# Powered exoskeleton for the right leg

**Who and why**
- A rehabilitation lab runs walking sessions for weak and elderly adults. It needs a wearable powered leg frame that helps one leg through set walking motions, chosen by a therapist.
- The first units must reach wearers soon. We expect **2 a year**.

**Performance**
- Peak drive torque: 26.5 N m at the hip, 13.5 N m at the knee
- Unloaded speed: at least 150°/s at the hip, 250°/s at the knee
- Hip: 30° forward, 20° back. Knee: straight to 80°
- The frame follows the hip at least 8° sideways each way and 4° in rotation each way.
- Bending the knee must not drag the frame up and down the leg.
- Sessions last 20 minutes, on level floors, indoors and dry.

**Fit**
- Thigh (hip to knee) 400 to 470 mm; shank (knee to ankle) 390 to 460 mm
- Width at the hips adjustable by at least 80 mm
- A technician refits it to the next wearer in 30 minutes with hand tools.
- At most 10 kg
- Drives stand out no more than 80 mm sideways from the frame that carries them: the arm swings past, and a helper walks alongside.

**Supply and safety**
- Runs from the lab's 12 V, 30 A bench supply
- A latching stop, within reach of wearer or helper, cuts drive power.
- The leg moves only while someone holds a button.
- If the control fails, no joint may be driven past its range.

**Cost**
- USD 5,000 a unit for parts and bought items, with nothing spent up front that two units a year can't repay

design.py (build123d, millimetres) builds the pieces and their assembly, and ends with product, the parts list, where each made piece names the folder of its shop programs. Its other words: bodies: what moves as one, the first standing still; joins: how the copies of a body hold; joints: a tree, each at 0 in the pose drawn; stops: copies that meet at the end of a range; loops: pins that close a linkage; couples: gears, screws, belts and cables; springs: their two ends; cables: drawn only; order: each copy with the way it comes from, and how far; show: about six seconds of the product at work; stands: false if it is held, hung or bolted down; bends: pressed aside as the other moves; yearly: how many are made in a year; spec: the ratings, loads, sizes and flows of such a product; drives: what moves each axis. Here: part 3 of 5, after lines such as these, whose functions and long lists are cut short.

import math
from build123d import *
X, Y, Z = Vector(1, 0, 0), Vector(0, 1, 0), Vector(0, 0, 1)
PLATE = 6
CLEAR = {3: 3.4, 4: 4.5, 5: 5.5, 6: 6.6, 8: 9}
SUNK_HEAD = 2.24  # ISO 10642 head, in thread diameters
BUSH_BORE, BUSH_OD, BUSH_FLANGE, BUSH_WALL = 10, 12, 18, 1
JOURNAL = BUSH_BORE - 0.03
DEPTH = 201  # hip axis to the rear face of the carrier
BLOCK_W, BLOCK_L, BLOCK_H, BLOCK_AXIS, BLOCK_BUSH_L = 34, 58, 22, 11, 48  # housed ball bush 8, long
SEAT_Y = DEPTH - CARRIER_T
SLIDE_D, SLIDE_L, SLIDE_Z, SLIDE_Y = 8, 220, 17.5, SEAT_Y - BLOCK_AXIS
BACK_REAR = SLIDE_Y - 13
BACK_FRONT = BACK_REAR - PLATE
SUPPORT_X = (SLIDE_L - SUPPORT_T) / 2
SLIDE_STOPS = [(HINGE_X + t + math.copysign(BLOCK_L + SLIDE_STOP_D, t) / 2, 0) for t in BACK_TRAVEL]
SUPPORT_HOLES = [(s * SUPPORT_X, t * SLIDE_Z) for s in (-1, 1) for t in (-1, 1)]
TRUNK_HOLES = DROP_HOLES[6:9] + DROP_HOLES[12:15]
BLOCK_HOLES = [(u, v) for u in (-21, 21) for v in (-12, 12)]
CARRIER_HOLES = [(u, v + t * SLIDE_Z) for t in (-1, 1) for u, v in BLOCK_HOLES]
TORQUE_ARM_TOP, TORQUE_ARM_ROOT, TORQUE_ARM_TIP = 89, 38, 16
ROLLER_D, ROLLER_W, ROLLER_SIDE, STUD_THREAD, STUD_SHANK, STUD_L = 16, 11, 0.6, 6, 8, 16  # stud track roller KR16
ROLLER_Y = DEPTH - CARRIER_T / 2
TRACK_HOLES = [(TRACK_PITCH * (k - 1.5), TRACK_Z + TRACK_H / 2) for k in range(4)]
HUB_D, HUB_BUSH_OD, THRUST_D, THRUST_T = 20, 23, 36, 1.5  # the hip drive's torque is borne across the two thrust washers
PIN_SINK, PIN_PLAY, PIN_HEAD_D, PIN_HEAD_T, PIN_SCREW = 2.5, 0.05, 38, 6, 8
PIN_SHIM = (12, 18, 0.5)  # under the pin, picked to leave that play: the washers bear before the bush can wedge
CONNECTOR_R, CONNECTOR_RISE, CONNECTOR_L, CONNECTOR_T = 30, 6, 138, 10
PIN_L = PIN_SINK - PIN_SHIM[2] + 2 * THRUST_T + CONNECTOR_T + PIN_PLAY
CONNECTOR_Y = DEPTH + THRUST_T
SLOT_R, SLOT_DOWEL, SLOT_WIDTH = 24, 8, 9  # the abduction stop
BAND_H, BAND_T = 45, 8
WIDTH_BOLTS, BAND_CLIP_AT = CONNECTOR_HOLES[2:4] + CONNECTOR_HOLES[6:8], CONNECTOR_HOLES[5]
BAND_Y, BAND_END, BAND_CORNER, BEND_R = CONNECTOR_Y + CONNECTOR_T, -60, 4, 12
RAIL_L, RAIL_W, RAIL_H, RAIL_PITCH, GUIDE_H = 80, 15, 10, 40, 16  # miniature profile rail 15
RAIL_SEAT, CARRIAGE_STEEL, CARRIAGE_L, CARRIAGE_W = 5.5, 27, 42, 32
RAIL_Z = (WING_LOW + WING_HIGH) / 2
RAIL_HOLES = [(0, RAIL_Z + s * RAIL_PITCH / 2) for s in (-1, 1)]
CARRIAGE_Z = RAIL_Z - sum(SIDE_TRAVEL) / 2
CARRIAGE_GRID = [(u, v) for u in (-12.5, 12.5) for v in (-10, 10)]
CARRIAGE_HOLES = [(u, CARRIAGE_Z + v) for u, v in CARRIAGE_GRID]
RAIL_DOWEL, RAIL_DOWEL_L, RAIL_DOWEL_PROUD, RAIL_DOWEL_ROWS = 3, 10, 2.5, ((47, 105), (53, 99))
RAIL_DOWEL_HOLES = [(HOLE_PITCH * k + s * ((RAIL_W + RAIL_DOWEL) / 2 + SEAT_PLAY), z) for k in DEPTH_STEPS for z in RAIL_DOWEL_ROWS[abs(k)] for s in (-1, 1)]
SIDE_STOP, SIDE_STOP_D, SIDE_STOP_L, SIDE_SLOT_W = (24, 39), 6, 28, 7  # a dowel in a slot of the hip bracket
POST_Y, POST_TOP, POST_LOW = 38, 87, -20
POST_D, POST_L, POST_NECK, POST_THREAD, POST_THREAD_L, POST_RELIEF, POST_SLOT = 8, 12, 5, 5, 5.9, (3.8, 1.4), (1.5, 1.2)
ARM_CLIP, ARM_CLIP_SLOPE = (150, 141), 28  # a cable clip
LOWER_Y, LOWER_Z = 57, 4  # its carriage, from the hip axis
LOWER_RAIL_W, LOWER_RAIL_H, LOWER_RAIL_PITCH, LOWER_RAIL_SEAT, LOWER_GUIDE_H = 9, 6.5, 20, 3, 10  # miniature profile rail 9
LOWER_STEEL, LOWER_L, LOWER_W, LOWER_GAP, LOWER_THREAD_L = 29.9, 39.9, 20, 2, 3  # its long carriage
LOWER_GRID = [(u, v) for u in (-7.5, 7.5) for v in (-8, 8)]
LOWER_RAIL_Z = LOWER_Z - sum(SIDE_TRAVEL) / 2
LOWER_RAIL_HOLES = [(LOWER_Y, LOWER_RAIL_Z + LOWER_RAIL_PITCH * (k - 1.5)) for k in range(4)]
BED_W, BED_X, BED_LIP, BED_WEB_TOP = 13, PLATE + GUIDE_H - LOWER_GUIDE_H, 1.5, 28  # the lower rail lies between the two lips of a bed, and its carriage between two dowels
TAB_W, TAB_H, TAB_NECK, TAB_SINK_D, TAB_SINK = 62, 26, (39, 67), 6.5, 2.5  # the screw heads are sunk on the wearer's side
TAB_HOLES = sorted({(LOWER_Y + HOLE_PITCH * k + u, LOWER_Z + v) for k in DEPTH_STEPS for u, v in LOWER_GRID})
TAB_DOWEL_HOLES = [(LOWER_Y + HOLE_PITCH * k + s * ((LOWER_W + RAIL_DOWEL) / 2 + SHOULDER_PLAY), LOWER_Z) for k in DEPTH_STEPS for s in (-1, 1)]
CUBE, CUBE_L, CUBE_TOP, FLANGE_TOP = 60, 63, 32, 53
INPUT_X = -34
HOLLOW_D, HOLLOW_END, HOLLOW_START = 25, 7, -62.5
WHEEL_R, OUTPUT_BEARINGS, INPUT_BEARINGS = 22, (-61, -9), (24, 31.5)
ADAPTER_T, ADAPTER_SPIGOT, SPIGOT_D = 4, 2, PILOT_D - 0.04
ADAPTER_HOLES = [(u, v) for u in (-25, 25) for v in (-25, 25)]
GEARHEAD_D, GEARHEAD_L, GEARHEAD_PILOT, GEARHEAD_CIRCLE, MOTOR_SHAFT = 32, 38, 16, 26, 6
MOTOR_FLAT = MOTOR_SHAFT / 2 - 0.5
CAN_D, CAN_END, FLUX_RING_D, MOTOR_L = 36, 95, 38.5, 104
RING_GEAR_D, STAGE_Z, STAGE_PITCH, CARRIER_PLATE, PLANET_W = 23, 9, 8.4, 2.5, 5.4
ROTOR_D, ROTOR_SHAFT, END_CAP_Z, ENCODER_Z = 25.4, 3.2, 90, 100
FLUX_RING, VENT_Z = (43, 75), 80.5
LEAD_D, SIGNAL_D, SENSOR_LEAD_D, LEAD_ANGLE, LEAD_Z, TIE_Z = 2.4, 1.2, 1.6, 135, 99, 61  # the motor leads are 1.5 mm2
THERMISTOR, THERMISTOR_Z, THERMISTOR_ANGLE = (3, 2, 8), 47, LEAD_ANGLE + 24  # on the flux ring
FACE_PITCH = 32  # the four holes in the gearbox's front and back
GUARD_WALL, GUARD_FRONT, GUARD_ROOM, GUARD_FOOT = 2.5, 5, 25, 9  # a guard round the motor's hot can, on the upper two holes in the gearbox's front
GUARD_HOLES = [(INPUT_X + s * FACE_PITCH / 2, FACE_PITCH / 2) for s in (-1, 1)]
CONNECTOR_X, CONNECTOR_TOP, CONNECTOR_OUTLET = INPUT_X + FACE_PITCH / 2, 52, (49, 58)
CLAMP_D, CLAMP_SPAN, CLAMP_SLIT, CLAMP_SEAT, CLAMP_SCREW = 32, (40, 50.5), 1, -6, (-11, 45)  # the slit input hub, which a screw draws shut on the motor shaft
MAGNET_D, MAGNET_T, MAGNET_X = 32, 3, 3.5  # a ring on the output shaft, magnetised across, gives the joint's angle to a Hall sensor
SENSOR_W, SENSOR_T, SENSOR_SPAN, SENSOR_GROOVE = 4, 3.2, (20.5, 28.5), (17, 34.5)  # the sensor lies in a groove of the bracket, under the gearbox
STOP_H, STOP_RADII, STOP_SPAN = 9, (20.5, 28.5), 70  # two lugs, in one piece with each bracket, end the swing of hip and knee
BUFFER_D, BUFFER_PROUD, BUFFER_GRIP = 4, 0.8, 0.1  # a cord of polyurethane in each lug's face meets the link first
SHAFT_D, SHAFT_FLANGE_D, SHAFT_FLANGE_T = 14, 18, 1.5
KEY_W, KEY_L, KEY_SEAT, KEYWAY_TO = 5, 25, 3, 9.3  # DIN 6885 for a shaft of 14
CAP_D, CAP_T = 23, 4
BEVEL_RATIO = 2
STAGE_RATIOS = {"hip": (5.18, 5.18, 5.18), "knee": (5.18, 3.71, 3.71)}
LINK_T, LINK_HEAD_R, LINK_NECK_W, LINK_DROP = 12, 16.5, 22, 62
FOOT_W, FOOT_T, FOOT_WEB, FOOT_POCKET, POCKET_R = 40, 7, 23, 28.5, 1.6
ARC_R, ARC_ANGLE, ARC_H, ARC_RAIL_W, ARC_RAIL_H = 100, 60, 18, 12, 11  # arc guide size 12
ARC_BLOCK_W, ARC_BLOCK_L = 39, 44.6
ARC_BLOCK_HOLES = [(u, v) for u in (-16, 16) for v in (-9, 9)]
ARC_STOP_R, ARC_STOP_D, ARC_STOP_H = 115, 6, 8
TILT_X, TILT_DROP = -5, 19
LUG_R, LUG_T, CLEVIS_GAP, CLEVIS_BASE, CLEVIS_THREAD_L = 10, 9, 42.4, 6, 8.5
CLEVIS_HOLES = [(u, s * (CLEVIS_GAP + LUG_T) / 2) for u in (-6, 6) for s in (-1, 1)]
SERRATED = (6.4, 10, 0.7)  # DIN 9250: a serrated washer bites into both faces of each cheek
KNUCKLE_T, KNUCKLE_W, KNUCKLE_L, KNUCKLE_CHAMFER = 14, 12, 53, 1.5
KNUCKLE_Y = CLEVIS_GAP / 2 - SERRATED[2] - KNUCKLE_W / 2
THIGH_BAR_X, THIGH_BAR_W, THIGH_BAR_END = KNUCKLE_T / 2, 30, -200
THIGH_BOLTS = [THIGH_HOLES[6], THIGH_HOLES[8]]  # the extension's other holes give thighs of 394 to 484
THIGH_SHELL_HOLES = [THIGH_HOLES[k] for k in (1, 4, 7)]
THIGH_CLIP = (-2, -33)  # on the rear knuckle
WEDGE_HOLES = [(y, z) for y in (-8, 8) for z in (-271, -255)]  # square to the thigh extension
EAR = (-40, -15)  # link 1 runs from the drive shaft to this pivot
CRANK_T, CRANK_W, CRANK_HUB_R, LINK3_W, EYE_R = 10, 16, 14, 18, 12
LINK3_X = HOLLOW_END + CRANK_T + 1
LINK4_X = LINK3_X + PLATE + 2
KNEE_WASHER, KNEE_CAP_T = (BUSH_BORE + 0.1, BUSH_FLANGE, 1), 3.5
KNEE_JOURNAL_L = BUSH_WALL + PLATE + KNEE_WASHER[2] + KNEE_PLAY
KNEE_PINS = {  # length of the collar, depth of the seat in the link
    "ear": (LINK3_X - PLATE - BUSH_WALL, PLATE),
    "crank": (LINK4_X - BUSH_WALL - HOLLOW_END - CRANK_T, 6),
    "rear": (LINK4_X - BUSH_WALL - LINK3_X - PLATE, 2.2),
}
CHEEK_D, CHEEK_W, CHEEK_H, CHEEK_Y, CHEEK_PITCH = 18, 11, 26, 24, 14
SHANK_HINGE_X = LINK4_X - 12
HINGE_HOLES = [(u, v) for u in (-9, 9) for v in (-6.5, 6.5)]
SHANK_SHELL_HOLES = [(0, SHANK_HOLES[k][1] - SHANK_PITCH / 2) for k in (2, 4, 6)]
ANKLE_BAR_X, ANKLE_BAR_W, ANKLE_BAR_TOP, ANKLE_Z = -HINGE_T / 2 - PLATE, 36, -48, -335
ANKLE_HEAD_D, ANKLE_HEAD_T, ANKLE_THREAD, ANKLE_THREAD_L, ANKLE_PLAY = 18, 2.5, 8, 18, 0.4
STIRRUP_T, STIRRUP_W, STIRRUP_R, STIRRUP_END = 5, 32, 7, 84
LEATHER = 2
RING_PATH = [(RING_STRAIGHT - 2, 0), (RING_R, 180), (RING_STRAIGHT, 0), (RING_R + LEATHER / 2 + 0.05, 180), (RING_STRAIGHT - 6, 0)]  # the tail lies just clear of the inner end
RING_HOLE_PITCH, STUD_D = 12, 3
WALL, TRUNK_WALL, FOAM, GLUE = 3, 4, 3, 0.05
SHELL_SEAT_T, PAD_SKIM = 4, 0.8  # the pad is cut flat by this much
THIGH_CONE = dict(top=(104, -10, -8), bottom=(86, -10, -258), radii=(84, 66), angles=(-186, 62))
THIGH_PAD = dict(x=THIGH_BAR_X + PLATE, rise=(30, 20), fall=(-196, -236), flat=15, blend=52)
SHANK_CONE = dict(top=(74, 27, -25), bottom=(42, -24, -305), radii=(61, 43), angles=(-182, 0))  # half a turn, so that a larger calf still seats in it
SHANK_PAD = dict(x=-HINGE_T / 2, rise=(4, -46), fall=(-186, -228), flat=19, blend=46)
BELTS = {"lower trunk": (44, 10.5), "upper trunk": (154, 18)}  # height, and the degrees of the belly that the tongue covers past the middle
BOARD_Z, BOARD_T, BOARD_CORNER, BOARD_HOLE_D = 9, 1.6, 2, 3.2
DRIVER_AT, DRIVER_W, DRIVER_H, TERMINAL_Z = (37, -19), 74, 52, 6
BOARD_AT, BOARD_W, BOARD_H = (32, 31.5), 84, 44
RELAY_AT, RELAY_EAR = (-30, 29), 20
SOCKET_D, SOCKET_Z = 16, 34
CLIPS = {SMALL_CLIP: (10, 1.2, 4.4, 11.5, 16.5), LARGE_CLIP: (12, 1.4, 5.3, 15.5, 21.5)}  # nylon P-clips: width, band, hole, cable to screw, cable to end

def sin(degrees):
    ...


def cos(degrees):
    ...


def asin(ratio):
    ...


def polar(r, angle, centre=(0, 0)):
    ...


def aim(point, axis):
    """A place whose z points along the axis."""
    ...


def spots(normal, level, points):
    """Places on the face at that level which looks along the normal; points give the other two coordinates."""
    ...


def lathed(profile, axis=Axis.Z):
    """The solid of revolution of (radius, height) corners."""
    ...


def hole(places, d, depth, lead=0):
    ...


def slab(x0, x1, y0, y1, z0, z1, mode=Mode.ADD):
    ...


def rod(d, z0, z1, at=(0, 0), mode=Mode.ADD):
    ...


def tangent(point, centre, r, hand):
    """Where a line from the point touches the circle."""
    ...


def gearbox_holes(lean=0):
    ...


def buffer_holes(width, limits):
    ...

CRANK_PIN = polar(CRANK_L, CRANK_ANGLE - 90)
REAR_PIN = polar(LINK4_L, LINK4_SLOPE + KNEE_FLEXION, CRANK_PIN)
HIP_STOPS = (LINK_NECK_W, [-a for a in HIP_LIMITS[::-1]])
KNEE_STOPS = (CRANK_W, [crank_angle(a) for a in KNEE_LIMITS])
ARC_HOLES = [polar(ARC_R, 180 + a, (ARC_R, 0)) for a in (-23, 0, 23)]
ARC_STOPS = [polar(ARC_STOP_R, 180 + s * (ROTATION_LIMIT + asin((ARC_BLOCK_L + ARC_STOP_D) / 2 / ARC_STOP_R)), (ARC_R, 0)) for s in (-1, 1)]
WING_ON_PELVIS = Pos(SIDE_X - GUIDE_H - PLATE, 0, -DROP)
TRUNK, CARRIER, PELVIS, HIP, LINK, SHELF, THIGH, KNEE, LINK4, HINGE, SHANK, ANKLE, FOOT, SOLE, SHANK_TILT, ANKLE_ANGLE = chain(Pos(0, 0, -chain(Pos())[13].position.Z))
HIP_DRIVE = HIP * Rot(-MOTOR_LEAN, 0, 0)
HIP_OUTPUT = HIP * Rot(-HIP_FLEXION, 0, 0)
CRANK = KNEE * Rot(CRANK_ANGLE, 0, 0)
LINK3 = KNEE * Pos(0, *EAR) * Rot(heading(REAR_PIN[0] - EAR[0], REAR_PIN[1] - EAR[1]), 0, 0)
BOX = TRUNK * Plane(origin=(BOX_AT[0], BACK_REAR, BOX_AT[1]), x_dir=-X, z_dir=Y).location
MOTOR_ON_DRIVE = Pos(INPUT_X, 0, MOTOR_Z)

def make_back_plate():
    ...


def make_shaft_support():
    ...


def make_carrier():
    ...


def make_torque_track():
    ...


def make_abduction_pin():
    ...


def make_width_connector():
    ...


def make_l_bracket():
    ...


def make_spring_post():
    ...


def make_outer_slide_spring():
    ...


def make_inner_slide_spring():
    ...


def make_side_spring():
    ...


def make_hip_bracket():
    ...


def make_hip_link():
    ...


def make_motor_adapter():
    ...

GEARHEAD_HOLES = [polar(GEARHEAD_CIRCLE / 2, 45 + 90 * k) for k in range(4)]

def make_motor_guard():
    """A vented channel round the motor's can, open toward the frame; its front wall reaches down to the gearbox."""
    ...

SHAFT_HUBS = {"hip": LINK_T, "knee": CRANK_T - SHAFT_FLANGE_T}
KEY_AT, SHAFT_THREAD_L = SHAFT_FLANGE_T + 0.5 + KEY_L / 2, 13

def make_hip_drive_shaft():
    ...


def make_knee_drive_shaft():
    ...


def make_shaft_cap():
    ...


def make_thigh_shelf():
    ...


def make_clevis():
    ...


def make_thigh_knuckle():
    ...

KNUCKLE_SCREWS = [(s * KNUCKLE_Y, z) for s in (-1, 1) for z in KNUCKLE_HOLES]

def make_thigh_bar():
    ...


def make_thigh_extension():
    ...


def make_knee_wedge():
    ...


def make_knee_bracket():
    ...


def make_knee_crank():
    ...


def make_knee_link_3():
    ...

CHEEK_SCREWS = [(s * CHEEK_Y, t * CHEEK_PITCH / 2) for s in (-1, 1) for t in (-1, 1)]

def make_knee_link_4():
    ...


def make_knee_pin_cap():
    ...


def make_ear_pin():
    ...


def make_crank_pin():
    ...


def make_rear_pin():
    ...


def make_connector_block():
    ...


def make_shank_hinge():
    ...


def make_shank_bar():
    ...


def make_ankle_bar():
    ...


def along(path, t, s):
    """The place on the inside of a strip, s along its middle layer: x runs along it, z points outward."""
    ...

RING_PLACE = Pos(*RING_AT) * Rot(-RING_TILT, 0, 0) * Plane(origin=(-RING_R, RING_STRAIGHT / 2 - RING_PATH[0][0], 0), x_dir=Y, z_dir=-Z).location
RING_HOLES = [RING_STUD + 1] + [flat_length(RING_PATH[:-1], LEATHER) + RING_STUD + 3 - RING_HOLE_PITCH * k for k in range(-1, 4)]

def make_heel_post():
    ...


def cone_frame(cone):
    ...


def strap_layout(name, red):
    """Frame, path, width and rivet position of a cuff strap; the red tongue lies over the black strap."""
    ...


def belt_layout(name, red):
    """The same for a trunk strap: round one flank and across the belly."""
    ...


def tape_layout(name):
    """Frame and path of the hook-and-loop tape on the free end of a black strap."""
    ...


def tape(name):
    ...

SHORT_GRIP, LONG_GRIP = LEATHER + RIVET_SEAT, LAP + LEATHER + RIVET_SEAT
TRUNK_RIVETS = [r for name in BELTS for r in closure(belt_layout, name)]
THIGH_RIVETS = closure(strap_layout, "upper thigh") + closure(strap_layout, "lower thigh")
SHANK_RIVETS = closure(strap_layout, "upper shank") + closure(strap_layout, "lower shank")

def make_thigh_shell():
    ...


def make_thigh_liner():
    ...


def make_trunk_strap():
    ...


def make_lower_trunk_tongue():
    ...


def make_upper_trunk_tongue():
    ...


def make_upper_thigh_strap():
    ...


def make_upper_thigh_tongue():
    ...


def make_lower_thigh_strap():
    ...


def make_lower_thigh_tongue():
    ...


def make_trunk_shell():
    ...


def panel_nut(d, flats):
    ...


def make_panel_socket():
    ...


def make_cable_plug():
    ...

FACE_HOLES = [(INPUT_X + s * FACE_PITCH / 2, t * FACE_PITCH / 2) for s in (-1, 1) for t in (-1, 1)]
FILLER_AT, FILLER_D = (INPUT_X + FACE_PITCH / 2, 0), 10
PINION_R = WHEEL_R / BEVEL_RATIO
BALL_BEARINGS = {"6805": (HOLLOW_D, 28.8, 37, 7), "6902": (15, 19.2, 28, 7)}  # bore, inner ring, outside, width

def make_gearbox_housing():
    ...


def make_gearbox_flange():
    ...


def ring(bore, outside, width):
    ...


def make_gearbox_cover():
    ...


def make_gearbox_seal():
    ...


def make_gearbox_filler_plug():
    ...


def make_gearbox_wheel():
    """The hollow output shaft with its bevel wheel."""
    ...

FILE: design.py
def make_gearbox_pinion():
    """The bevel pinion with its slit hub, whose bore has the motor shaft's flat."""
    low, high, (foot, top), r = INPUT_BEARINGS[0], INPUT_BEARINGS[1] + 7, CLAMP_SPAN, CLAMP_D / 2
    with BuildPart() as pinion:
        add(lathed([(0, 15), (15 / BEVEL_RATIO, 15), (PINION_R, WHEEL_R), (9.4, WHEEL_R + 1), (9.4, low), (7.5, low), (7.5, high), (9.4, high), (9.4, foot), (r, foot), (r, top), (0, top)]))
        with BuildSketch(Plane.XY.offset(high)):
            Circle(MOTOR_SHAFT / 2)
            with Locations((-MOTOR_FLAT, 0)):
                Rectangle(MOTOR_SHAFT, MOTOR_SHAFT, align=(Align.MAX, Align.CENTER), mode=Mode.SUBTRACT)
        extrude(amount=top - high, mode=Mode.SUBTRACT)
        slab(-CLAMP_SLIT / 2, CLAMP_SLIT / 2, -r, r - 5, foot, top, Mode.SUBTRACT)
        slab(-r, CLAMP_SEAT, -r, CLAMP_SCREW[0] + 4.5, foot, top, Mode.SUBTRACT)
        hole(spots(-X, CLAMP_SEAT, [CLAMP_SCREW]), CLEAR[5], -CLAMP_SEAT)
        hole(spots(-X, CLAMP_SEAT, [CLAMP_SCREW]), 5, r - CLAMP_SEAT)
    return pinion.part


def make_joint_sensor():
    with BuildPart() as sensor:
        slab(0.15, SENSOR_T - 0.05, *SENSOR_SPAN, 0.05 - SENSOR_W / 2, SENSOR_W / 2 - 0.05)
    return sensor.part


def inner_ring(size):
    bore, inner, _, width = BALL_BEARINGS[size]
    return ring(bore, inner, width)


def outer_ring(size):
    _, inner, outside, width = BALL_BEARINGS[size]
    return ring(inner + 0.2, outside, width)


# ======== The bought gear motor: the origin is on the gearhead's face, the tail lies toward +z

def make_gearhead():
    r, last = GEARHEAD_D / 2, STAGE_Z + 3 * STAGE_PITCH
    with BuildPart() as gearhead:
        rod(GEARHEAD_D, 0, GEARHEAD_L)
        rod(GEARHEAD_PILOT - 0.04, -2, 0)
        for z in (5, 34):  # seams of the ring gear
            add(lathed([(r, z - 0.4), (r - 0.4, z), (r, z + 0.4)]), mode=Mode.SUBTRACT)
        rod(MOTOR_SHAFT + 0.06, -2, STAGE_Z, mode=Mode.SUBTRACT)
        rod(RING_GEAR_D, STAGE_Z - 0.1, last, mode=Mode.SUBTRACT)
        rod(13, last, GEARHEAD_L, mode=Mode.SUBTRACT)
        hole(spots(-Z, 0, GEARHEAD_HOLES), 3, 7)
    return gearhead.part


def sun_d(ratio):
    return RING_GEAR_D / (ratio - 1)


def planet_stage(drive, k):
    """Carrier and planets of a stage, counted from the output, with the shaft or the sun that they turn."""
    ratios, z = STAGE_RATIOS[drive], STAGE_Z + k * STAGE_PITCH
    sun = sun_d(ratios[k])
    with BuildPart() as stage:
        rod(RING_GEAR_D - 1, z, z + CARRIER_PLATE)
        for n in range(3):
            rod((RING_GEAR_D - sun) / 2 - 0.2, z + CARRIER_PLATE, z + CARRIER_PLATE + PLANET_W, polar((RING_GEAR_D + sun) / 4, 120 * n))
        if k:
            rod(sun_d(ratios[k - 1]), z - STAGE_PITCH + CARRIER_PLATE + 0.1, z)
        else:
            rod(MOTOR_SHAFT - 0.02, -18, z)
            slab(-MOTOR_SHAFT, -MOTOR_FLAT, -3, 3, -18, -4, Mode.SUBTRACT)
    return stage.part


def motor_rotor(drive):
    z = STAGE_Z + 2 * STAGE_PITCH + CARRIER_PLATE + 0.1
    with BuildPart() as rotor:
        with BuildSketch(Plane.XY.offset(47)):
            Circle(ROTOR_D / 2)
            with PolarLocations(ROTOR_D / 2, 5):
                Rectangle(4, 2, mode=Mode.SUBTRACT)
        extrude(amount=27)
        rod(ROTOR_D - 5, 43, 78)  # windings
        rod(9, 78, END_CAP_Z - 0.5)  # commutator
        rod(ROTOR_SHAFT, z, MOTOR_L)
        rod(sun_d(STAGE_RATIOS[drive][2]), z, z + PLANET_W)
    return rotor.part


def make_motor_can():
    with BuildPart() as can:
        rod(CAN_D, GEARHEAD_L, END_CAP_Z)
        fillet(can.edges().group_by(Axis.Z)[0], 1.5)
        rod(FLUX_RING_D, *FLUX_RING)
        rod(13, GEARHEAD_L - 3, GEARHEAD_L)
        rod(CAN_D - 2, GEARHEAD_L + 2, END_CAP_Z, mode=Mode.SUBTRACT)
        with BuildSketch(Plane.XY.offset(46)):  # magnets
            Circle(CAN_D / 2 - 1)
            Circle(ROTOR_D / 2 + 0.4, mode=Mode.SUBTRACT)
            Rectangle(CAN_D, 8, mode=Mode.SUBTRACT)
        extrude(amount=30)
        rod(ROTOR_SHAFT + 0.06, 0, END_CAP_Z, mode=Mode.SUBTRACT)
        with BuildSketch(Plane(origin=(0, 0, VENT_Z), x_dir=(*polar(1, LEAD_ANGLE), 0), z_dir=(*polar(1, LEAD_ANGLE + 90), 0))):
            SlotOverall(15, 5)  # vents
            with Locations(*[(4.5 * k, VENT_Z - END_CAP_Z) for k in (-1, 0, 1)]):
                Circle(1.3)  # notches in the rim, which hold the end cap
        extrude(amount=CAN_D, both=True, mode=Mode.SUBTRACT)
    return can.part


HEADER_R = 14.5


def make_encoder_board():
    """The brush holder with the encoder's board, Hall sensors and lead header."""
    top = CAN_END + BOARD_T
    with BuildPart() as cap:
        rod(CAN_D, END_CAP_Z, CAN_END - 1.5)
        rod(CAN_D - 8, END_CAP_Z, CAN_END)
        rod(CAN_D, CAN_END, top)
        with BuildSketch(Plane.XY.offset(top)):
            with Locations(polar(HEADER_R - 2, LEAD_ANGLE)):
                Rectangle(4, 11, rotation=LEAD_ANGLE)
            with PolarLocations(15, 2, LEAD_ANGLE + 90):
                Rectangle(0.8, 3.5)  # motor terminals
            with PolarLocations(12, 2, LEAD_ANGLE + 135, 180):
                Rectangle(1.6, 4)
        extrude(amount=5)
        rod(ROTOR_SHAFT + 0.06, END_CAP_Z, top, mode=Mode.SUBTRACT)
    return cap.part


def make_encoder_magnet():
    return ring(ROTOR_SHAFT, 20, MOTOR_L - ENCODER_Z)


def make_motor_thermistor():
    width, t, length = THERMISTOR
    with BuildPart() as bead:
        slab(FLUX_RING_D / 2 - 1, FLUX_RING_D / 2 + t, -width / 2, width / 2, 0, length)
        rod(FLUX_RING_D + 0.06, 0, length, mode=Mode.SUBTRACT)
    return bead.part


RIBBON = {"black": (-4, LEAD_D), "red": (-1.5, LEAD_D), "orange": (0.5, SIGNAL_D), "green": (1.9, SIGNAL_D), "yellow": (3.3, SIGNAL_D), "brown": (4.7, SIGNAL_D)}  # place and size of each lead
RIBBON_R, RIBBON_HALF = (FLUX_RING_D + LEAD_D) / 2 + 0.1, 5.5


def tie_outline(grow):
    """Round the flux ring and the six leads that lie on it."""
    r, corner = FLUX_RING_D / 2 + grow, (RIBBON_R + LEAD_D / 2 + 0.1 + grow, RIBBON_HALF + grow / 2)
    a = tangent(corner, (0, 0), r, 1)
    with BuildSketch() as outline:
        Circle(r)
        Polygon((a[0], -a[1]), (corner[0], -corner[1]), corner, a, align=None)
    return outline.sketch


def make_cable_tie():
    with BuildPart() as tie:
        extrude(tie_outline(1), amount=1.25, both=True)
        slab(-FLUX_RING_D / 2 - 3.6, -FLUX_RING_D / 2, -2.5, 2.5, -2.35, 2.35)
        extrude(tie_outline(0), amount=3, both=True, mode=Mode.SUBTRACT)
    return tie.part


def make_drive_socket():
    back = CUBE / 2
    with BuildPart() as socket:
        slab(CONNECTOR_X - 8, CONNECTOR_X + 8, back, back + 10, CUBE_TOP + 1, CONNECTOR_TOP)
        slab(CONNECTOR_X - 6, CONNECTOR_X + 6, back, back + 2, FACE_PITCH / 2 - 6, CUBE_TOP + 1)
        hole(spots(Y, back + 2, [FACE_HOLES[3]]), CLEAR[4], 2)
    return socket.part


def make_drive_plug():
    y, top = CONNECTOR_OUTLET
    with BuildPart() as plug:
        slab(CONNECTOR_X - 7, CONNECTOR_X + 7, CUBE / 2 + 10, y + 5, CUBE_TOP + 2, CONNECTOR_TOP - 1)
        fillet(plug.edges().filter_by(Axis.Z).group_by(Axis.Y)[-1], 4)
        rod(9, CONNECTOR_TOP - 1, top, (CONNECTOR_X, y))
    return plug.part


# ======== The bought guides

def make_ball_bush_block():
    with BuildPart() as block:
        with BuildSketch(Plane.XZ):
            half = [(BLOCK_W / 2, 0), (BLOCK_W / 2, 18), (6.75, 18), (5.25, BLOCK_H)]
            Polygon(*half, *[(-x, z) for x, z in half[::-1]], align=None)
        extrude(amount=BLOCK_L / 2, both=True)
        for s in (-1, 1):
            hole(spots(Y * s, s * BLOCK_L / 2, [(0, BLOCK_AXIS)]), 15, (BLOCK_L - BLOCK_BUSH_L) / 2)
        hole(spots(Y, BLOCK_L / 2, [(0, BLOCK_AXIS)]), SLIDE_D + 0.04, BLOCK_L)
        hole(spots(-Z, 0, BUSH_BLOCK_HOLES), CLEAR[3], BLOCK_H)
        hole(spots(-Z, 0, BUSH_BLOCK_HOLES), 4, 8)
    return block.part


BUSH_BLOCK_HOLES = [p[::-1] for p in BLOCK_HOLES]
RACE_D, ROLLER_HEAD_D = 9, 12


def make_roller_stud():
    r, race, head, top = STUD_THREAD / 2, RACE_D / 2, ROLLER_HEAD_D / 2, ROLLER_W + 2 * ROLLER_SIDE
    with BuildPart() as stud:
        add(lathed([(0, -STUD_L), (r - 0.6, -STUD_L), (r, 0.6 - STUD_L), (r, 0), (head, 0), (head, ROLLER_SIDE), (race, ROLLER_SIDE), (race, top - ROLLER_SIDE), (head, top - ROLLER_SIDE), (head, top), (0, top)]))
        key_socket(4, top, 3)
    return stud.part


def make_roller():
    return ring(RACE_D + 0.06, ROLLER_D, ROLLER_W - 0.1)


def rail_section(width, height, play=0, track=1.2):
    w, waist = width / 2 + play, width / 2 - track + play
    half = [(w, -play), (w, 0.45 * height), (waist, 0.58 * height), (waist, 0.68 * height), (w, 0.8 * height), (w, height - 0.5 + play), (w - 0.5, height + play)]
    return half + [(-u, v) for u, v in half[::-1]]


def straight_rail(length, play=0):
    with BuildPart() as rail:
        with BuildSketch(Plane.YZ):
            Polygon(*rail_section(RAIL_W, RAIL_H, play), align=None)
        extrude(amount=length / 2, both=True)
    return rail.part


def make_side_rail():
    holes = [(s * RAIL_PITCH / 2, 0) for s in (-1, 1)]
    with BuildPart() as rail:
        add(straight_rail(RAIL_L))
        hole(spots(Z, RAIL_H, holes), 6, RAIL_H - RAIL_SEAT)
        hole(spots(Z, RAIL_H, holes), 3.5, RAIL_H)
    return rail.part


CARRIAGE_THREADS = [p[::-1] for p in CARRIAGE_GRID]
CARRIAGE_GAP, WIPER_T, RETURN_TUBES = 4, 2.5, [(s * 11.5, 7.5) for s in (-1, 1)]


def carriage_slice(x0, x1, inset):
    slab(x0, x1, inset - CARRIAGE_W / 2, CARRIAGE_W / 2 - inset, CARRIAGE_GAP, GUIDE_H - inset)
    add(straight_rail(RAIL_L, 0.05), mode=Mode.SUBTRACT)


def make_side_carriage():
    with BuildPart() as block:
        carriage_slice(-CARRIAGE_STEEL / 2, CARRIAGE_STEEL / 2, 0)
        hole(spots(X, CARRIAGE_STEEL / 2, RETURN_TUBES), 4, CARRIAGE_STEEL)
        hole(spots(Z, GUIDE_H, CARRIAGE_THREADS), 3, 4)
    return block.part


def make_carriage_end_caps():
    """The two caps that turn the balls, with their return tubes."""
    with BuildPart() as caps:
        for s in (-1, 1):
            carriage_slice(s * CARRIAGE_STEEL / 2, s * (CARRIAGE_L / 2 - WIPER_T), 0.4)
        with Locations(*spots(X, 0, RETURN_TUBES)):
            Cylinder(2, CARRIAGE_STEEL)
    return caps.part


def make_carriage_wipers():
    """The two end wipers, with the strips along the underside."""
    with BuildPart() as wipers:
        for s in (-1, 1):
            carriage_slice(s * (CARRIAGE_L / 2 - WIPER_T), s * CARRIAGE_L / 2, 0.6)
            slab(-CARRIAGE_L / 2, CARRIAGE_L / 2, s * (RAIL_W / 2 + 0.1), s * (RAIL_W / 2 + 5), CARRIAGE_GAP - 0.6, CARRIAGE_GAP)
    return wipers.part


LOWER_THREADS = [p[::-1] for p in LOWER_GRID]


def lower_rail(play=0):
    with BuildPart() as rail:
        with BuildSketch(Plane.YZ):
            Polygon(*rail_section(LOWER_RAIL_W, LOWER_RAIL_H, play, track=0.8), align=None)
        extrude(amount=RAIL_L / 2, both=True)
    return rail.part

def make_lower_side_rail():
    holes = [(z - LOWER_RAIL_Z, 0) for _, z in LOWER_RAIL_HOLES]
    with BuildPart() as rail:
        add(lower_rail())
        hole(spots(Z, LOWER_RAIL_H, holes), 6, LOWER_RAIL_H - LOWER_RAIL_SEAT)
        hole(spots(Z, LOWER_RAIL_H, holes), 3.5, LOWER_RAIL_H)
    return rail.part


def make_lower_side_carriage():
    with BuildPart() as block:
        slab(-LOWER_STEEL / 2, LOWER_STEEL / 2, -LOWER_W / 2, LOWER_W / 2, LOWER_GAP, LOWER_GUIDE_H)
        slab(-LOWER_L / 2, LOWER_L / 2, 0.3 - LOWER_W / 2, LOWER_W / 2 - 0.3, LOWER_GAP, LOWER_GUIDE_H - 0.4)  # end caps
        add(lower_rail(0.05), mode=Mode.SUBTRACT)
        hole(spots(Z, LOWER_GUIDE_H, LOWER_THREADS), 3, LOWER_THREAD_L)
    return block.part


def curved_rail(play=0):
    start = 180 - ARC_ANGLE / 2
    with BuildPart() as rail:
        with BuildSketch(Plane(origin=polar(ARC_R, start, (ARC_R, 0)), x_dir=polar(1, start), z_dir=polar(1, start - 90))):
            Polygon(*rail_section(ARC_RAIL_W, ARC_RAIL_H, play), align=None)
        revolve(axis=Axis((ARC_R, 0, 0), Z), revolution_arc=ARC_ANGLE)
    return rail.part


ARC_SEAT = 6


def make_arc_rail():
    with BuildPart() as rail:
        add(curved_rail())
        hole(spots(Z, ARC_RAIL_H, ARC_HOLES), 6, ARC_RAIL_H - ARC_SEAT)
        hole(spots(Z, ARC_RAIL_H, ARC_HOLES), 3.5, ARC_RAIL_H)
    return rail.part


def make_arc_carriage():
    with BuildPart() as block:
        slab(-ARC_BLOCK_W / 2, ARC_BLOCK_W / 2, -15, 15, 3, ARC_H)
        slab(0.5 - ARC_BLOCK_W / 2, ARC_BLOCK_W / 2 - 0.5, -ARC_BLOCK_L / 2, ARC_BLOCK_L / 2, 3, ARC_H - 0.7)  # end plates
        add(curved_rail(0.05), mode=Mode.SUBTRACT)
        hole(spots(Z, ARC_H, ARC_BLOCK_HOLES), 4, 6)
    return block.part


# ======== Standard parts

CAP_HEADS = {3: (5.5, 2.5), 4: (7, 3), 5: (8.5, 4), 6: (10, 5)}  # diameter, key
BUTTON_HEADS = {3: (5.7, 1.65, 2), 4: (7.6, 2.2, 2.5), 5: (9.5, 2.75, 3), 8: (14, 4.4, 5)}  # diameter, height, key
SUNK_KEYS, SET_KEYS = {3: 2, 4: 2.5, 5: 3}, {3: 1.5, 4: 2}
WASHERS = {"ISO7089 M3": (3.2, 7, 0.5), "ISO7089 M4": (4.3, 9, 0.8), "ISO7089 M5": (5.3, 10, 1), "ISO7089 M8": (8.4, 16, 1.6), "DIN137 M4": (4.3, 9, 0.5)}
LARGE_WASHER = (5.3, 15, 1)


def key_socket(flats, top, depth):
    with BuildSketch(Plane.XY.offset(top), mode=Mode.PRIVATE) as hexagon:
        RegularPolygon(flats / 2, 6, major_radius=False)
    extrude(hexagon.sketch, amount=-depth, mode=Mode.SUBTRACT)


def dome(r, h):
    """Corners of a round head's profile, from its rim to its crown."""
    return [(r * cos(a), h * sin(a)) for a in (0, 25, 50, 70)] + [(0, h)]


def dowel(d, length):
    r = d / 2
    return lathed([(0, 0), (0.8 * r, 0), (r, 0.2 * r), (r, length - 0.2 * r), (0.8 * r, length), (0, length)])


def standard_part(name):
    """Screws, pins, rivets and washers by their designation."""
    if name in WASHERS:
        return ring(*WASHERS[name])
    standard, size = name.split()
    d, length = (float(v) for v in size.lstrip("M").split("x"))
    r, tip = d / 2, 0.12 * d
    shank = [(0, -length), (r - tip, -length), (r, tip - length)]
    with BuildPart() as part:
        if standard == "ISO4762":
            head, key = CAP_HEADS[d]
            add(lathed(shank + [(r, 0), (head / 2, 0), (head / 2, 0.9 * d), (0.45 * head, d), (0, d)]))
            key_socket(key, d, 0.55 * d)
        elif standard == "ISO7380":
            head, height, key = BUTTON_HEADS[d]
            add(lathed(shank + [(r, 0), (head / 2, 0), (head / 2, 0.15 * height), (0.44 * head, 0.45 * height), (0.34 * head, 0.78 * height), (0.21 * head, height), (0, height)]))
            key_socket(key, height, 0.6 * height)
        elif standard == "ISO10642":
            add(lathed(shank + [(r, r - SUNK_HEAD * r), (SUNK_HEAD * r, 0), (0, 0)]))
            key_socket(SUNK_KEYS[d], 0, 0.44 * d)
        elif standard == "ISO4026":
            add(lathed(shank + [(r, 0), (0, 0)]))
            key_socket(SET_KEYS[d], 0, 0.49 * d)
        elif standard == "TAPPING":
            add(lathed([(0, -length), (0.3, -length), (r, 2.3 - length), (r, 0), (2.75, 0), (2.75, 1.4), (1.8, 2.4), (0, 2.4)]))
            slab(-1.4, 1.4, -0.3, 0.3, 1.1, 2.4, Mode.SUBTRACT)
            slab(-0.3, 0.3, -1.4, 1.4, 1.1, 2.4, Mode.SUBTRACT)
        elif standard == "RIVET":
            head = dome(0.88 * d, 0.6 * d)
            add(lathed([(u, -length - v) for u, v in head[::-1]] + [(r, -length), (r, 0)] + head))
        else:
            add(dowel(d, length))
    return part.part


def make_lock_nut():
    with BuildPart() as nut:
        with BuildSketch():
            RegularPolygon(6.5, 6, major_radius=False)
        extrude(amount=6.8)
        add(lathed([(0, 0), (6.5, 0), (7.6, 0.8), (7.6, 6), (6.5, 6.8), (0, 6.8)]), mode=Mode.INTERSECT)
        add(lathed([(0, 6.8), (6.1, 6.8), (6.1, 8.3), (5.2, 9.2), (0, 9.2)]))
        rod(ANKLE_THREAD, 0, 9.2, mode=Mode.SUBTRACT)
    return nut.part


def make_flanged_bush():
    r, end = BUSH_BORE / 2, -PLATE
    return lathed([(r, BUSH_WALL), (r, end), (BUSH_OD / 2 - 0.2, end), (BUSH_OD / 2, end + 0.6), (BUSH_OD / 2, 0), (BUSH_FLANGE / 2, 0), (BUSH_FLANGE / 2, BUSH_WALL)])


def make_button_stud():
    """Its foot lies inside the strap's inner end; the tail buttons over its ball."""
    r, grip = STUD_D / 2, 2 * LEATHER + 0.1
    return lathed([(0, -grip - 1), (3.5, -grip - 1), (3.5, -grip), (r, -grip), (r, 0), (2.2, 0.7), (2.5, 1.7), (2.1, 2.9), (1.1, 3.7), (0, 3.9)])


def make_key():
    with BuildPart() as key:
        with BuildSketch():
            SlotOverall(KEY_L, KEY_W)
        extrude(amount=KEY_W)
    return key.part


def clip_legs(size):
    return 2 * CLIPS[size][1] + 0.2


def p_clip(size):
    """The origin is under the cable, which runs along y; the legs lie toward +x."""
    width, band, bore, reach, end = CLIPS[size]
    loop, bend, upper = (size + band) / 2, 1 + band / 2, clip_legs(size) - band / 2  # to the middle of the band
    fall = asin((size / 2 + band - upper - bend) / (loop + bend))
    root = (loop + bend) * cos(fall)
    with BuildPart() as clip:
        with BuildLine(Plane.XZ) as path:
            Line((end, band / 2), (0, band / 2))
            CenterArc((0, size / 2 + band), loop, -90, -270 - fall)
            CenterArc((root, upper + bend), bend, 180 - fall, 90 + fall)
            Line((root, upper), (end, upper))
        with BuildSketch(Plane(origin=(end, 0, band / 2), x_dir=Y, z_dir=-X)):
            Rectangle(width, band)
        sweep(path=path.line)
        rod(bore, -5, 5, (reach, 0), Mode.SUBTRACT)
        fillet(clip.edges().filter_by(Axis.Z).group_by(Axis.X)[-1], 0.4 * width)
    return clip.part


def make_slide_shaft():
    r = SLIDE_D / 2
    return lathed([(0, 0), (r - 0.5, 0), (r, 0.5), (r, SLIDE_L - 0.5), (r - 0.5, SLIDE_L), (0, SLIDE_L)])


# ======== Where the pieces sit

def seat(origin, normal, toward):
    return Plane(origin=origin, x_dir=toward, z_dir=normal).location


def on(frame, places, part, lift=0):
    return [frame * place * Pos(0, 0, lift) * part for place in places]


DRIVES = {"hip": HIP_DRIVE, "knee": KNEE}
OUTPUTS = {"hip": HIP_OUTPUT, "knee": CRANK}
MOTORS = {name: frame * MOTOR_ON_DRIVE for name, frame in DRIVES.items()}
SHAFTS = {name: frame * seat((HOLLOW_END + SHAFT_HUBS[name] + SHAFT_FLANGE_T, 0, 0), -X, -Z) for name, frame in OUTPUTS.items()}
WING = PELVIS * WING_ON_PELVIS
WING_X = PLATE + GUIDE_H  # the wing's outer face, from the hip bracket's
SIDE_RAIL, SIDE_CARRIAGE = (seat((WING_X, 0, z), -X, Z) for z in (RAIL_Z, CARRIAGE_Z))
LOWER_RAIL, LOWER_CARRIAGE = (seat((BED_X, LOWER_Y, z), X, Z) for z in (LOWER_RAIL_Z, LOWER_Z))
ARC_CARRIAGE = LINK * Pos(0, 0, -LINK_DROP - ARC_H)
CLEVIS = SHELF * Pos(TILT_X, 0, -TILT_DROP)
THIGH_CUFF, SHANK_CUFF = THIGH * cone_frame(THIGH_CONE), SHANK * cone_frame(SHANK_CONE)
KNEE_PIN_PLACES = {  # on the link's face, along the pin
    "ear": KNEE * aim((LINK3_X, *EAR), -X),
    "crank": KNEE * aim((HOLLOW_END + CRANK_T, *CRANK_PIN), X),
    "rear": KNEE * aim((LINK3_X + PLATE, *REAR_PIN), X),
}
KNEE_EYES = [place * Pos(0, 0, KNEE_PINS[name][0] + BUSH_WALL) for name, place in KNEE_PIN_PLACES.items()]  # the face under each bush's flange
OVER = Rot(180, 0, 0)
KNEE_CAPS = [eye * Pos(0, 0, KNEE_JOURNAL_L - BUSH_WALL) for eye in KNEE_EYES] + [KNEE_PIN_PLACES["ear"] * OVER * Pos(0, 0, PLATE)]
KNEE_PIN_SCREWS = [place * OVER * Pos(0, 0, t) for place, t in zip(KNEE_PIN_PLACES.values(), (PLATE + KNEE_CAP_T, CRANK_T, PLATE))]
TILTS = [(CLEVIS, CLEVIS_GAP / 2, LUG_T), (LINK4 * Pos(SHANK_HINGE_X, 0, 0), CHEEK_Y - CHEEK_W / 2, CHEEK_W)]  # frame, half the gap, cheek
CHEEK_SEATS, CLAMP_SEATS = ([frame * aim((0, s * (gap + cheek * out), 0), Y * s * (2 * out - 1)) for frame, gap, cheek in TILTS for s in (-1, 1)] for out in (0, 1))
BUFFERS = [frame * place for frame, stops in ((HIP, HIP_STOPS), (KNEE, KNEE_STOPS)) for place in spots(X, PLATE, buffer_holes(*stops))]
ROLLER = CARRIER * Pos(0, ROLLER_Y, TORQUE_ARM_TOP)
BAND_CLIP = PELVIS * seat((BAND_CLIP_AT[0], BAND_Y + BAND_T, BAND_CLIP_AT[1]), Y, Z)
LARGE_CLIPS = [WING * seat((WING_X, *ARM_CLIP), -X, (0, *polar(1, ARM_CLIP_SLOPE + 90))), BAND_CLIP]
SMALL_CLIPS = [THIGH * seat((THIGH_CLIP[0], KNUCKLE_Y + KNUCKLE_W / 2, THIGH_CLIP[1]), Y, -X)]
DRIVER, BOARD, RELAY = (BOX * Pos(*at, BOARD_Z) for at in (DRIVER_AT, BOARD_AT, RELAY_AT))
RING_STUD_PLACE = RING_PLACE * along(RING_PATH, LEATHER, RING_HOLES[0]) * Pos(0, 0, 2 * LEATHER + 0.1)
RIVETS = [(frame * place, grip) for frame, rivets in ((TRUNK, TRUNK_RIVETS), (THIGH, THIGH_RIVETS), (SHANK, SHANK_RIVETS)) for place, grip in rivets]

STANDARD = {
    "Trunk shell screw": "ISO7380 M5x10",
    "Support screw": "ISO10642 M4x12",
    "Slide shaft set screw": "ISO4026 M4x5",
    "Slide stop dowel": "ISO2338 6x20",
    "Carrier screw": "ISO10642 M4x18",
    "Track screw": "ISO10642 M5x16",
    "Abduction screw, thread lock": "ISO7380 M8x30",
    "Abduction stop dowel": "ISO2338 8x24",
    "Width bolt": "ISO4762 M5x16",
    "Side rail screw": "ISO4762 M3x12",
    "Carriage washer": "ISO7089 M3",
    "Carriage screw": "ISO7380 M3x10",
    "Lower rail screw, thread lock": "ISO4762 M3x8",
    "Lower carriage screw, thread lock": "ISO7380 M3x8",
    "Gearbox screw": "ISO10642 M5x14",
    "Shaft cap screw, thread lock": "ISO10642 M5x16",
    "Adapter screw": "ISO7380 M4x12",
    "Gearhead screw": "ISO10642 M3x12",
    "Drive socket screw": "ISO7380 M4x8",
    "Motor guard screw": "ISO7380 M4x12",
    "Arc carriage screw": "ISO4762 M4x12",
    "Arc rail screw": "ISO4762 M3x10",
    "Arc stop screw": "ISO4762 M3x12",
    "Clevis screw": "ISO10642 M4x12",
    "Tilt clamp screw, thread lock": "ISO4762 M6x20",
    "Knuckle screw": "ISO10642 M4x18",
    "Thigh bolt": "ISO7380 M5x12",
    "Thigh shell screw": "ISO7380 M5x10",
    "Wedge screw": "ISO10642 M5x20",
    "Knee pin screw, thread lock": "ISO10642 M5x10",
    "Knee cap screw, thread lock": "ISO10642 M5x8",
    "Knee pin set screw": "ISO4026 M3x4",
    "Connector block screw": "ISO10642 M4x18",
    "Shank hinge screw": "ISO10642 M3x12",
    "Shank hinge bolt": "ISO7380 M5x12",
    "Upper shank bolt": "ISO7380 M5x12",
    "Lower shank bolt": "ISO7380 M5x12",
    "Shank shell screw": "ISO7380 M5x10",
    "Ankle washer": "ISO7089 M8",
    "Sole screw": "ISO7380 M4x10",
    "Short rivet": "RIVET 4x5",
    "Long rivet": "RIVET 4x10",
    "Large clip washer": "ISO7089 M5",
    "Large clip screw": "ISO7380 M5x10",
    "Small clip washer": "ISO7089 M4",
    "Small clip screw": "ISO7380 M4x10",
    "Box spring washer": "DIN137 M4",
    "Box screw": "ISO7380 M4x8",
    "Board screw": "TAPPING 2.9x9.5",
    "Lid screw": "TAPPING 2.9x9.5",
    "Pendant screw": "TAPPING 2.9x9.5",
}

if __name__ == "__main__":
    std = {name: standard_part(size) for name, size in STANDARD.items()}
    support, post, knuckle, block, heel_post = make_shaft_support(), make_spring_post(), make_thigh_knuckle(), make_connector_block(), make_heel_post()
    adapter, cap, belt = make_motor_adapter(), make_shaft_cap(), make_trunk_strap()
    housing, flange, wheel, pinion = make_gearbox_housing(), make_gearbox_flange(), make_gearbox_wheel(), make_gearbox_pinion()
    gearhead, can, encoder, magnet = make_gearhead(), make_motor_can(), make_encoder_board(), make_encoder_magnet()
    large_washer, socket, plug, socket_nut = ring(*LARGE_WASHER), make_panel_socket(), make_cable_plug(), panel_nut(SOCKET_D, 19)
    slide_levels, both = (-SLIDE_Z, SLIDE_Z), (-1, 1)
    trunk_seats = spots(-Y, BACK_FRONT - TRUNK_WALL, TRUNK_HOLES)
    thigh_seats = spots(X, THIGH_PAD["x"] + SHELL_SEAT_T, THIGH_SHELL_HOLES)
    shank_seats = spots(X, SHANK_PAD["x"] + SHELL_SEAT_T, SHANK_SHELL_HOLES)
    output_seats = [d * aim((x, 0, 0), X) for d in DRIVES.values() for x in OUTPUT_BEARINGS]
    input_seats = [d * Pos(INPUT_X, 0, z) for d in DRIVES.values() for z in INPUT_BEARINGS]
    ankle_pin_at = ANKLE * aim((BUSH_WALL + STIRRUP_T + ANKLE_HEAD_T, 0, 0), -X)
    pin_top = DEPTH - PIN_SINK + PIN_SHIM[2] + PIN_L + PIN_HEAD_T
    assembly = Compound(children=[
        TRUNK * make_back_plate(),  # Back plate
        TRUNK * make_trunk_shell(),  # Trunk shell
        *on(TRUNK, trunk_seats, large_washer),  # Trunk shell washer
        *on(TRUNK, trunk_seats, std["Trunk shell screw"], LARGE_WASHER[2]),  # Trunk shell screw
        *[TRUNK * belt_layout(name, 0)[0] * belt for name in BELTS],  # Trunk strap
        TRUNK * belt_layout("lower trunk", 1)[0] * make_lower_trunk_tongue(),  # Lower trunk tongue
        TRUNK * belt_layout("upper trunk", 1)[0] * make_upper_trunk_tongue(),  # Upper trunk tongue
        *[TRUNK * tape_layout(name)[0] * tape(name) for name in BELTS],  # Trunk tape
        *[place * std["Short rivet"] for place, grip in RIVETS if grip == SHORT_GRIP],  # Short rivet
        *[place * std["Long rivet"] for place, grip in RIVETS if grip == LONG_GRIP],  # Long rivet
        *[TRUNK * Pos(s * SUPPORT_X, BACK_REAR, 0) * support for s in both],  # Shaft support
        *on(TRUNK, spots(-Y, BACK_FRONT, SUPPORT_HOLES), std["Support screw"]),  # Support screw
        *on(TRUNK, spots(Y, SLIDE_Y + SLIDE_D / 2 + 5, SUPPORT_HOLES), std["Slide shaft set screw"]),  # Slide shaft set screw
        *on(TRUNK, spots(Y, BACK_FRONT, SLIDE_STOPS), std["Slide stop dowel"]),  # Slide stop dowel
        *[TRUNK * aim((-SLIDE_L / 2, SLIDE_Y, z), X) * make_slide_shaft() for z in slide_levels],  # Slide shaft
        *[CARRIER * aim((-BLOCK_BUSH_L / 2, SLIDE_Y, z), -X) * make_outer_slide_spring() for z in slide_levels],  # Outer slide spring
        *[CARRIER * aim((BLOCK_BUSH_L / 2, SLIDE_Y, z), X) * make_inner_slide_spring() for z in slide_levels],  # Inner slide spring
        *[CARRIER * seat((0, SEAT_Y, z), -Y, Z) * make_ball_bush_block() for z in slide_levels],  # Ball bush block
        CARRIER * make_carrier(),  # Hinge carrier
        *on(CARRIER, spots(Y, DEPTH, CARRIER_HOLES), std["Carrier screw"]),  # Carrier screw
        ROLLER * make_roller_stud(),  # Track roller stud
        ROLLER * Pos(0, 0, ROLLER_SIDE + 0.05) * make_roller(),  # Track roller
        TRUNK * make_torque_track(),  # Torque track
        *on(TRUNK, spots(-Y, BACK_FRONT, TRACK_HOLES), std["Track screw"]),  # Track screw
        CARRIER * aim((0, SEAT_Y, SLOT_R), Y) * std["Abduction stop dowel"],  # Abduction stop dowel
        CARRIER * aim((0, DEPTH - PIN_SINK, 0), Y) * ring(*PIN_SHIM),  # Abduction shim
        CARRIER * aim((0, pin_top, 0), -Y) * make_abduction_pin(),  # Abduction pin
        CARRIER * aim((0, pin_top, 0), Y) * std["Abduction screw, thread lock"],  # Abduction screw, thread lock
        PELVIS * make_width_connector(),  # Width connector
        PELVIS * aim((0, CONNECTOR_Y, 0), Y) * ring(HUB_D, HUB_BUSH_OD, CONNECTOR_T),  # Abduction bush
        *on(CARRIER, [aim((0, y, 0), Y) for y in (DEPTH, BAND_Y + PIN_PLAY)], ring(HUB_D + 0.1, THRUST_D, THRUST_T)),  # Abduction thrust washer
        PELVIS * make_l_bracket(),  # L-bracket
        *on(PELVIS, spots(Y, BAND_Y + BAND_T, WIDTH_BOLTS), std["Width bolt"]),  # Width bolt
        WING * SIDE_RAIL * make_side_rail(),  # Side rail
        *on(WING, spots(-X, WING_X, RAIL_HOLES), std["Side rail screw"], RAIL_SEAT),  # Side rail screw
        *on(WING, spots(X, WING_X - RAIL_DOWEL_PROUD, RAIL_DOWEL_HOLES[4:8]), dowel(RAIL_DOWEL, RAIL_DOWEL_L)),  # Rail dowel
        WING * aim((WING_X + BAND_T, *SIDE_STOP), -X) * dowel(SIDE_STOP_D, SIDE_STOP_L),  # Side stop dowel
        *[WING * aim((WING_X - POST_L, POST_Y, POST_TOP), X) * post, HIP * aim((PLATE + POST_L, POST_Y, POST_LOW), -X) * post],  # Spring post
        HIP * Pos(PLATE + GUIDE_H / 2, POST_Y, POST_LOW + POST_D / 2) * make_side_spring(),  # Side spring
        HIP * SIDE_CARRIAGE * make_side_carriage(),  # Side carriage
        HIP * SIDE_CARRIAGE * make_carriage_end_caps(),  # Side carriage end caps
        HIP * SIDE_CARRIAGE * make_carriage_wipers(),  # Side carriage wipers
        HIP * make_hip_bracket(),  # Hip drive bracket
        *on(HIP, spots(-X, 0, CARRIAGE_HOLES), std["Carriage washer"]),  # Carriage washer
        *on(HIP, spots(-X, 0, CARRIAGE_HOLES), std["Carriage screw"], WASHERS["ISO7089 M3"][2]),  # Carriage screw
        HIP * LOWER_RAIL * make_lower_side_rail(),  # Lower side rail
        *on(HIP, spots(X, BED_X, LOWER_RAIL_HOLES), std["Lower rail screw, thread lock"], LOWER_RAIL_SEAT),  # Lower rail screw, thread lock
        WING * LOWER_CARRIAGE * make_lower_side_carriage(),  # Lower side carriage
        *on(WING, spots(X, WING_X - RAIL_DOWEL_PROUD, TAB_DOWEL_HOLES[2:4]), dowel(RAIL_DOWEL, RAIL_DOWEL_L)),  # Tab dowel
        *on(WING, spots(X, WING_X + BAND_T - TAB_SINK, TAB_HOLES[2:6]), std["Lower carriage screw, thread lock"]),  # Lower carriage screw, thread lock
        *on(Pos(), BUFFERS, dowel(BUFFER_D, STOP_H)),  # Stop buffer
        *[d * housing for d in DRIVES.values()],  # Gearbox housing
        *[d * flange for d in DRIVES.values()],  # Gearbox input flange
        *[d * aim((-CUBE_L, 0, 0), -X) * make_gearbox_cover() for d in DRIVES.values()],  # Gearbox cover
        *[d * aim((-CUBE_L, 0, 0), -X) * make_gearbox_seal() for d in DRIVES.values()],  # Gearbox seal
        *[d * aim((FILLER_AT[0], -CUBE / 2, FILLER_AT[1]), -Y) * make_gearbox_filler_plug() for d in DRIVES.values()],  # Gearbox filler plug
        *[d * wheel for d in OUTPUTS.values()],  # Gearbox wheel
        *[d * Pos(INPUT_X, 0, 0) * pinion for d in DRIVES.values()],  # Gearbox pinion
        *[d * aim((INPUT_X + CLAMP_SEAT, *CLAMP_SCREW), -X) * standard_part("ISO4762 M5x12") for d in DRIVES.values()],  # Gearbox clamp screw
        *[place * outer_ring("6805") for place in output_seats],  # Output bearing 6805 outer ring
        *[place * inner_ring("6805") for place in output_seats],  # Output bearing 6805 inner ring
        *[place * outer_ring("6902") for place in input_seats],  # Input bearing 6902 outer ring
        *[place * inner_ring("6902") for place in input_seats],  # Input bearing 6902 inner ring
        *[d * p * std["Gearbox screw"] for d in DRIVES.values() for p in spots(X, PLATE, gearbox_holes())],  # Gearbox screw
        SHAFTS["hip"] * make_hip_drive_shaft(),  # Hip drive shaft
        SHAFTS["knee"] * make_knee_drive_shaft(),  # Knee drive shaft
        *[d * seat((SHAFT_D / 2 - KEY_SEAT, 0, KEY_AT), X, Z) * make_key() for d in SHAFTS.values()],  # Drive key
        *[d * aim((HOLLOW_START, 0, 0), -X) * cap for d in OUTPUTS.values()],  # Shaft cap
        *[d * aim((HOLLOW_START - CAP_T, 0, 0), -X) * std["Shaft cap screw, thread lock"] for d in OUTPUTS.values()],  # Shaft cap screw, thread lock
        *[m * adapter for m in MOTORS.values()],  # Motor adapter
        *[m * p * std["Adapter screw"] for m in MOTORS.values() for p in spots(Z, 0, ADAPTER_HOLES)],  # Adapter screw
        *[m * p * std["Gearhead screw"] for m in MOTORS.values() for p in spots(-Z, -ADAPTER_T - ADAPTER_SPIGOT, GEARHEAD_HOLES)],  # Gearhead screw
        *[d * aim((MAGNET_X, 0, 0), X) * ring(HOLLOW_D + 0.06, MAGNET_D, MAGNET_T) for d in OUTPUTS.values()],  # Joint magnet
        *[d * make_joint_sensor() for d in DRIVES.values()],  # Joint sensor
        MOTORS["hip"] * gearhead,  # Hip gearhead
        MOTORS["hip"] * planet_stage("hip", 0),  # Hip output stage
        MOTORS["hip"] * planet_stage("hip", 1),  # Hip middle stage
        MOTORS["hip"] * planet_stage("hip", 2),  # Hip first stage
        MOTORS["hip"] * can,  # Hip motor stator
        MOTORS["hip"] * motor_rotor("hip"),  # Hip motor rotor
        MOTORS["hip"] * encoder,  # Hip encoder board
        MOTORS["hip"] * Pos(0, 0, ENCODER_Z) * magnet,  # Hip encoder magnet
        MOTORS["knee"] * gearhead,  # Knee gearhead
        MOTORS["knee"] * planet_stage("knee", 0),  # Knee output stage
        MOTORS["knee"] * planet_stage("knee", 1),  # Knee middle stage
        MOTORS["knee"] * planet_stage("knee", 2),  # Knee first stage
        MOTORS["knee"] * can,  # Knee motor stator
        MOTORS["knee"] * motor_rotor("knee"),  # Knee motor rotor
        MOTORS["knee"] * encoder,  # Knee encoder board
        MOTORS["knee"] * Pos(0, 0, ENCODER_Z) * magnet,  # Knee encoder magnet
        *[m * Pos(0, 0, TIE_Z) * Rot(0, 0, LEAD_ANGLE) * make_cable_tie() for m in MOTORS.values()],  # Cable tie
        *[m * Pos(0, 0, THERMISTOR_Z) * Rot(0, 0, THERMISTOR_ANGLE) * make_motor_thermistor() for m in MOTORS.values()],  # Motor thermistor
        *[d * make_drive_socket() for d in DRIVES.values()],  # Drive socket
        *[d * make_drive_plug() for d in DRIVES.values()],  # Drive plug
        *[d * spots(Y, CUBE / 2 + 2, FACE_HOLES)[3] * std["Drive socket screw"] for d in DRIVES.values()],  # Drive socket screw
        *[d * make_motor_guard() for d in DRIVES.values()],  # Motor guard
        *[d * p * std["Motor guard screw"] for d in DRIVES.values() for p in spots(-Y, -CUBE / 2 - GUARD_FRONT, GUARD_HOLES)],  # Motor guard screw
        LINK * make_hip_link(),  # Hip output link
        ARC_CARRIAGE * make_arc_carriage(),  # Arc carriage
        *on(LINK, spots(Z, FOOT_T - LINK_DROP, ARC_BLOCK_HOLES), std["Arc carriage screw"]),  # Arc carriage screw
        SHELF * make_thigh_shelf(),  # Thigh shelf
        SHELF * make_arc_rail(),  # Arc rail
        *on(SHELF, spots(Z, ARC_SEAT, ARC_HOLES), std["Arc rail screw"]),  # Arc rail screw
        *on(SHELF, spots(Z, 0, ARC_STOPS), ring(3.2, ARC_STOP_D, ARC_STOP_H)),  # Arc stop spacer
        *on(SHELF, spots(Z, ARC_STOP_H, ARC_STOPS), std["Arc stop screw"]),  # Arc stop screw
        CLEVIS * make_clevis(),  # Clevis
        *on(CLEVIS, spots(Z, TILT_DROP, CLEVIS_HOLES), std["Clevis screw"]),  # Clevis screw
        *on(Pos(), CHEEK_SEATS, ring(*SERRATED)),  # Tilt cheek washer
        *on(Pos(), CLAMP_SEATS, ring(*SERRATED)),  # Tilt head washer
        *on(Pos(), CLAMP_SEATS, std["Tilt clamp screw, thread lock"], SERRATED[2]),  # Tilt clamp screw, thread lock
        *[THIGH * Pos(0, s * KNUCKLE_Y, 0) * knuckle for s in both],  # Thigh knuckle
        THIGH * make_thigh_bar(),  # Thigh bar
        *on(THIGH, spots(X, THIGH_BAR_X + PLATE, KNUCKLE_SCREWS), std["Knuckle screw"]),  # Knuckle screw
        THIGH * make_thigh_extension(),  # Thigh extension
        *on(THIGH, spots(-X, THIGH_BAR_X - PLATE, THIGH_BOLTS), std["Thigh bolt"]),  # Thigh bolt
        THIGH * make_thigh_shell(),  # Thigh shell
        *on(THIGH, thigh_seats, large_washer),  # Thigh shell washer
        *on(THIGH, thigh_seats, std["Thigh shell screw"], LARGE_WASHER[2]),  # Thigh shell screw
        THIGH_CUFF * make_thigh_liner(),  # Thigh liner
        THIGH * strap_layout("upper thigh", 0)[0] * make_upper_thigh_strap(),  # Upper thigh strap
        THIGH * tape_layout("upper thigh")[0] * tape("upper thigh"),  # Upper thigh tape
        THIGH * strap_layout("upper thigh", 1)[0] * make_upper_thigh_tongue(),  # Upper thigh tongue
        THIGH * strap_layout("lower thigh", 0)[0] * make_lower_thigh_strap(),  # Lower thigh strap

        THIGH * tape_layout("lower thigh")[0] * tape("lower thigh"),  # Lower thigh tape
        THIGH * strap_layout("lower thigh", 1)[0] * make_lower_thigh_tongue(),  # Lower thigh tongue
        KNEE * make_knee_wedge(),  # Knee wedge
        KNEE * make_knee_bracket(),  # Knee drive bracket
        *on(THIGH, spots(X, THIGH_BAR_X, WEDGE_HOLES), std["Wedge screw"]),  # Wedge screw
        CRANK * make_knee_crank(),  # Knee crank
        LINK3 * make_knee_link_3(),  # Knee link 3
        LINK4 * make_knee_link_4(),  # Knee link 4
        KNEE_PIN_PLACES["ear"] * make_ear_pin(),  # Ear pin
        KNEE_PIN_PLACES["crank"] * make_crank_pin(),  # Crank pin
        KNEE_PIN_PLACES["rear"] * make_rear_pin(),  # Rear pin
        LINK3 * aim((LINK3_X + PLATE / 2, -JOURNAL / 2 - 4, 0), -Y) * std["Knee pin set screw"],  # Knee pin set screw
        *on(Pos(), KNEE_PIN_SCREWS, std["Knee pin screw, thread lock"]),  # Knee pin screw, thread lock
        *[eye * OVER * make_flanged_bush() for eye in KNEE_EYES],  # Knee bush
        *on(Pos(), KNEE_EYES, ring(*KNEE_WASHER), PLATE),  # Knee thrust washer
        *on(Pos(), KNEE_CAPS, make_knee_pin_cap()),  # Knee pin cap
        *on(Pos(), KNEE_CAPS[:3], std["Knee cap screw, thread lock"], KNEE_CAP_T),  # Knee cap screw, thread lock
        *[LINK4 * Pos(0, s * CHEEK_Y, 0) * block for s in both],  # Connector block
        *on(LINK4, spots(X, LINK4_X + PLATE, CHEEK_SCREWS), std["Connector block screw"]),  # Connector block screw
        HINGE * make_shank_hinge(),  # Shank hinge
        SHANK * make_shank_bar(),  # Shank bar
        *on(HINGE, spots(-X, ANKLE_BAR_X, HINGE_HOLES), std["Shank hinge screw"]),  # Shank hinge screw
        HINGE * aim((ANKLE_BAR_X, 0, 0), -X) * std["Shank hinge bolt"],  # Shank hinge bolt
        SHANK * make_ankle_bar(),  # Ankle bar
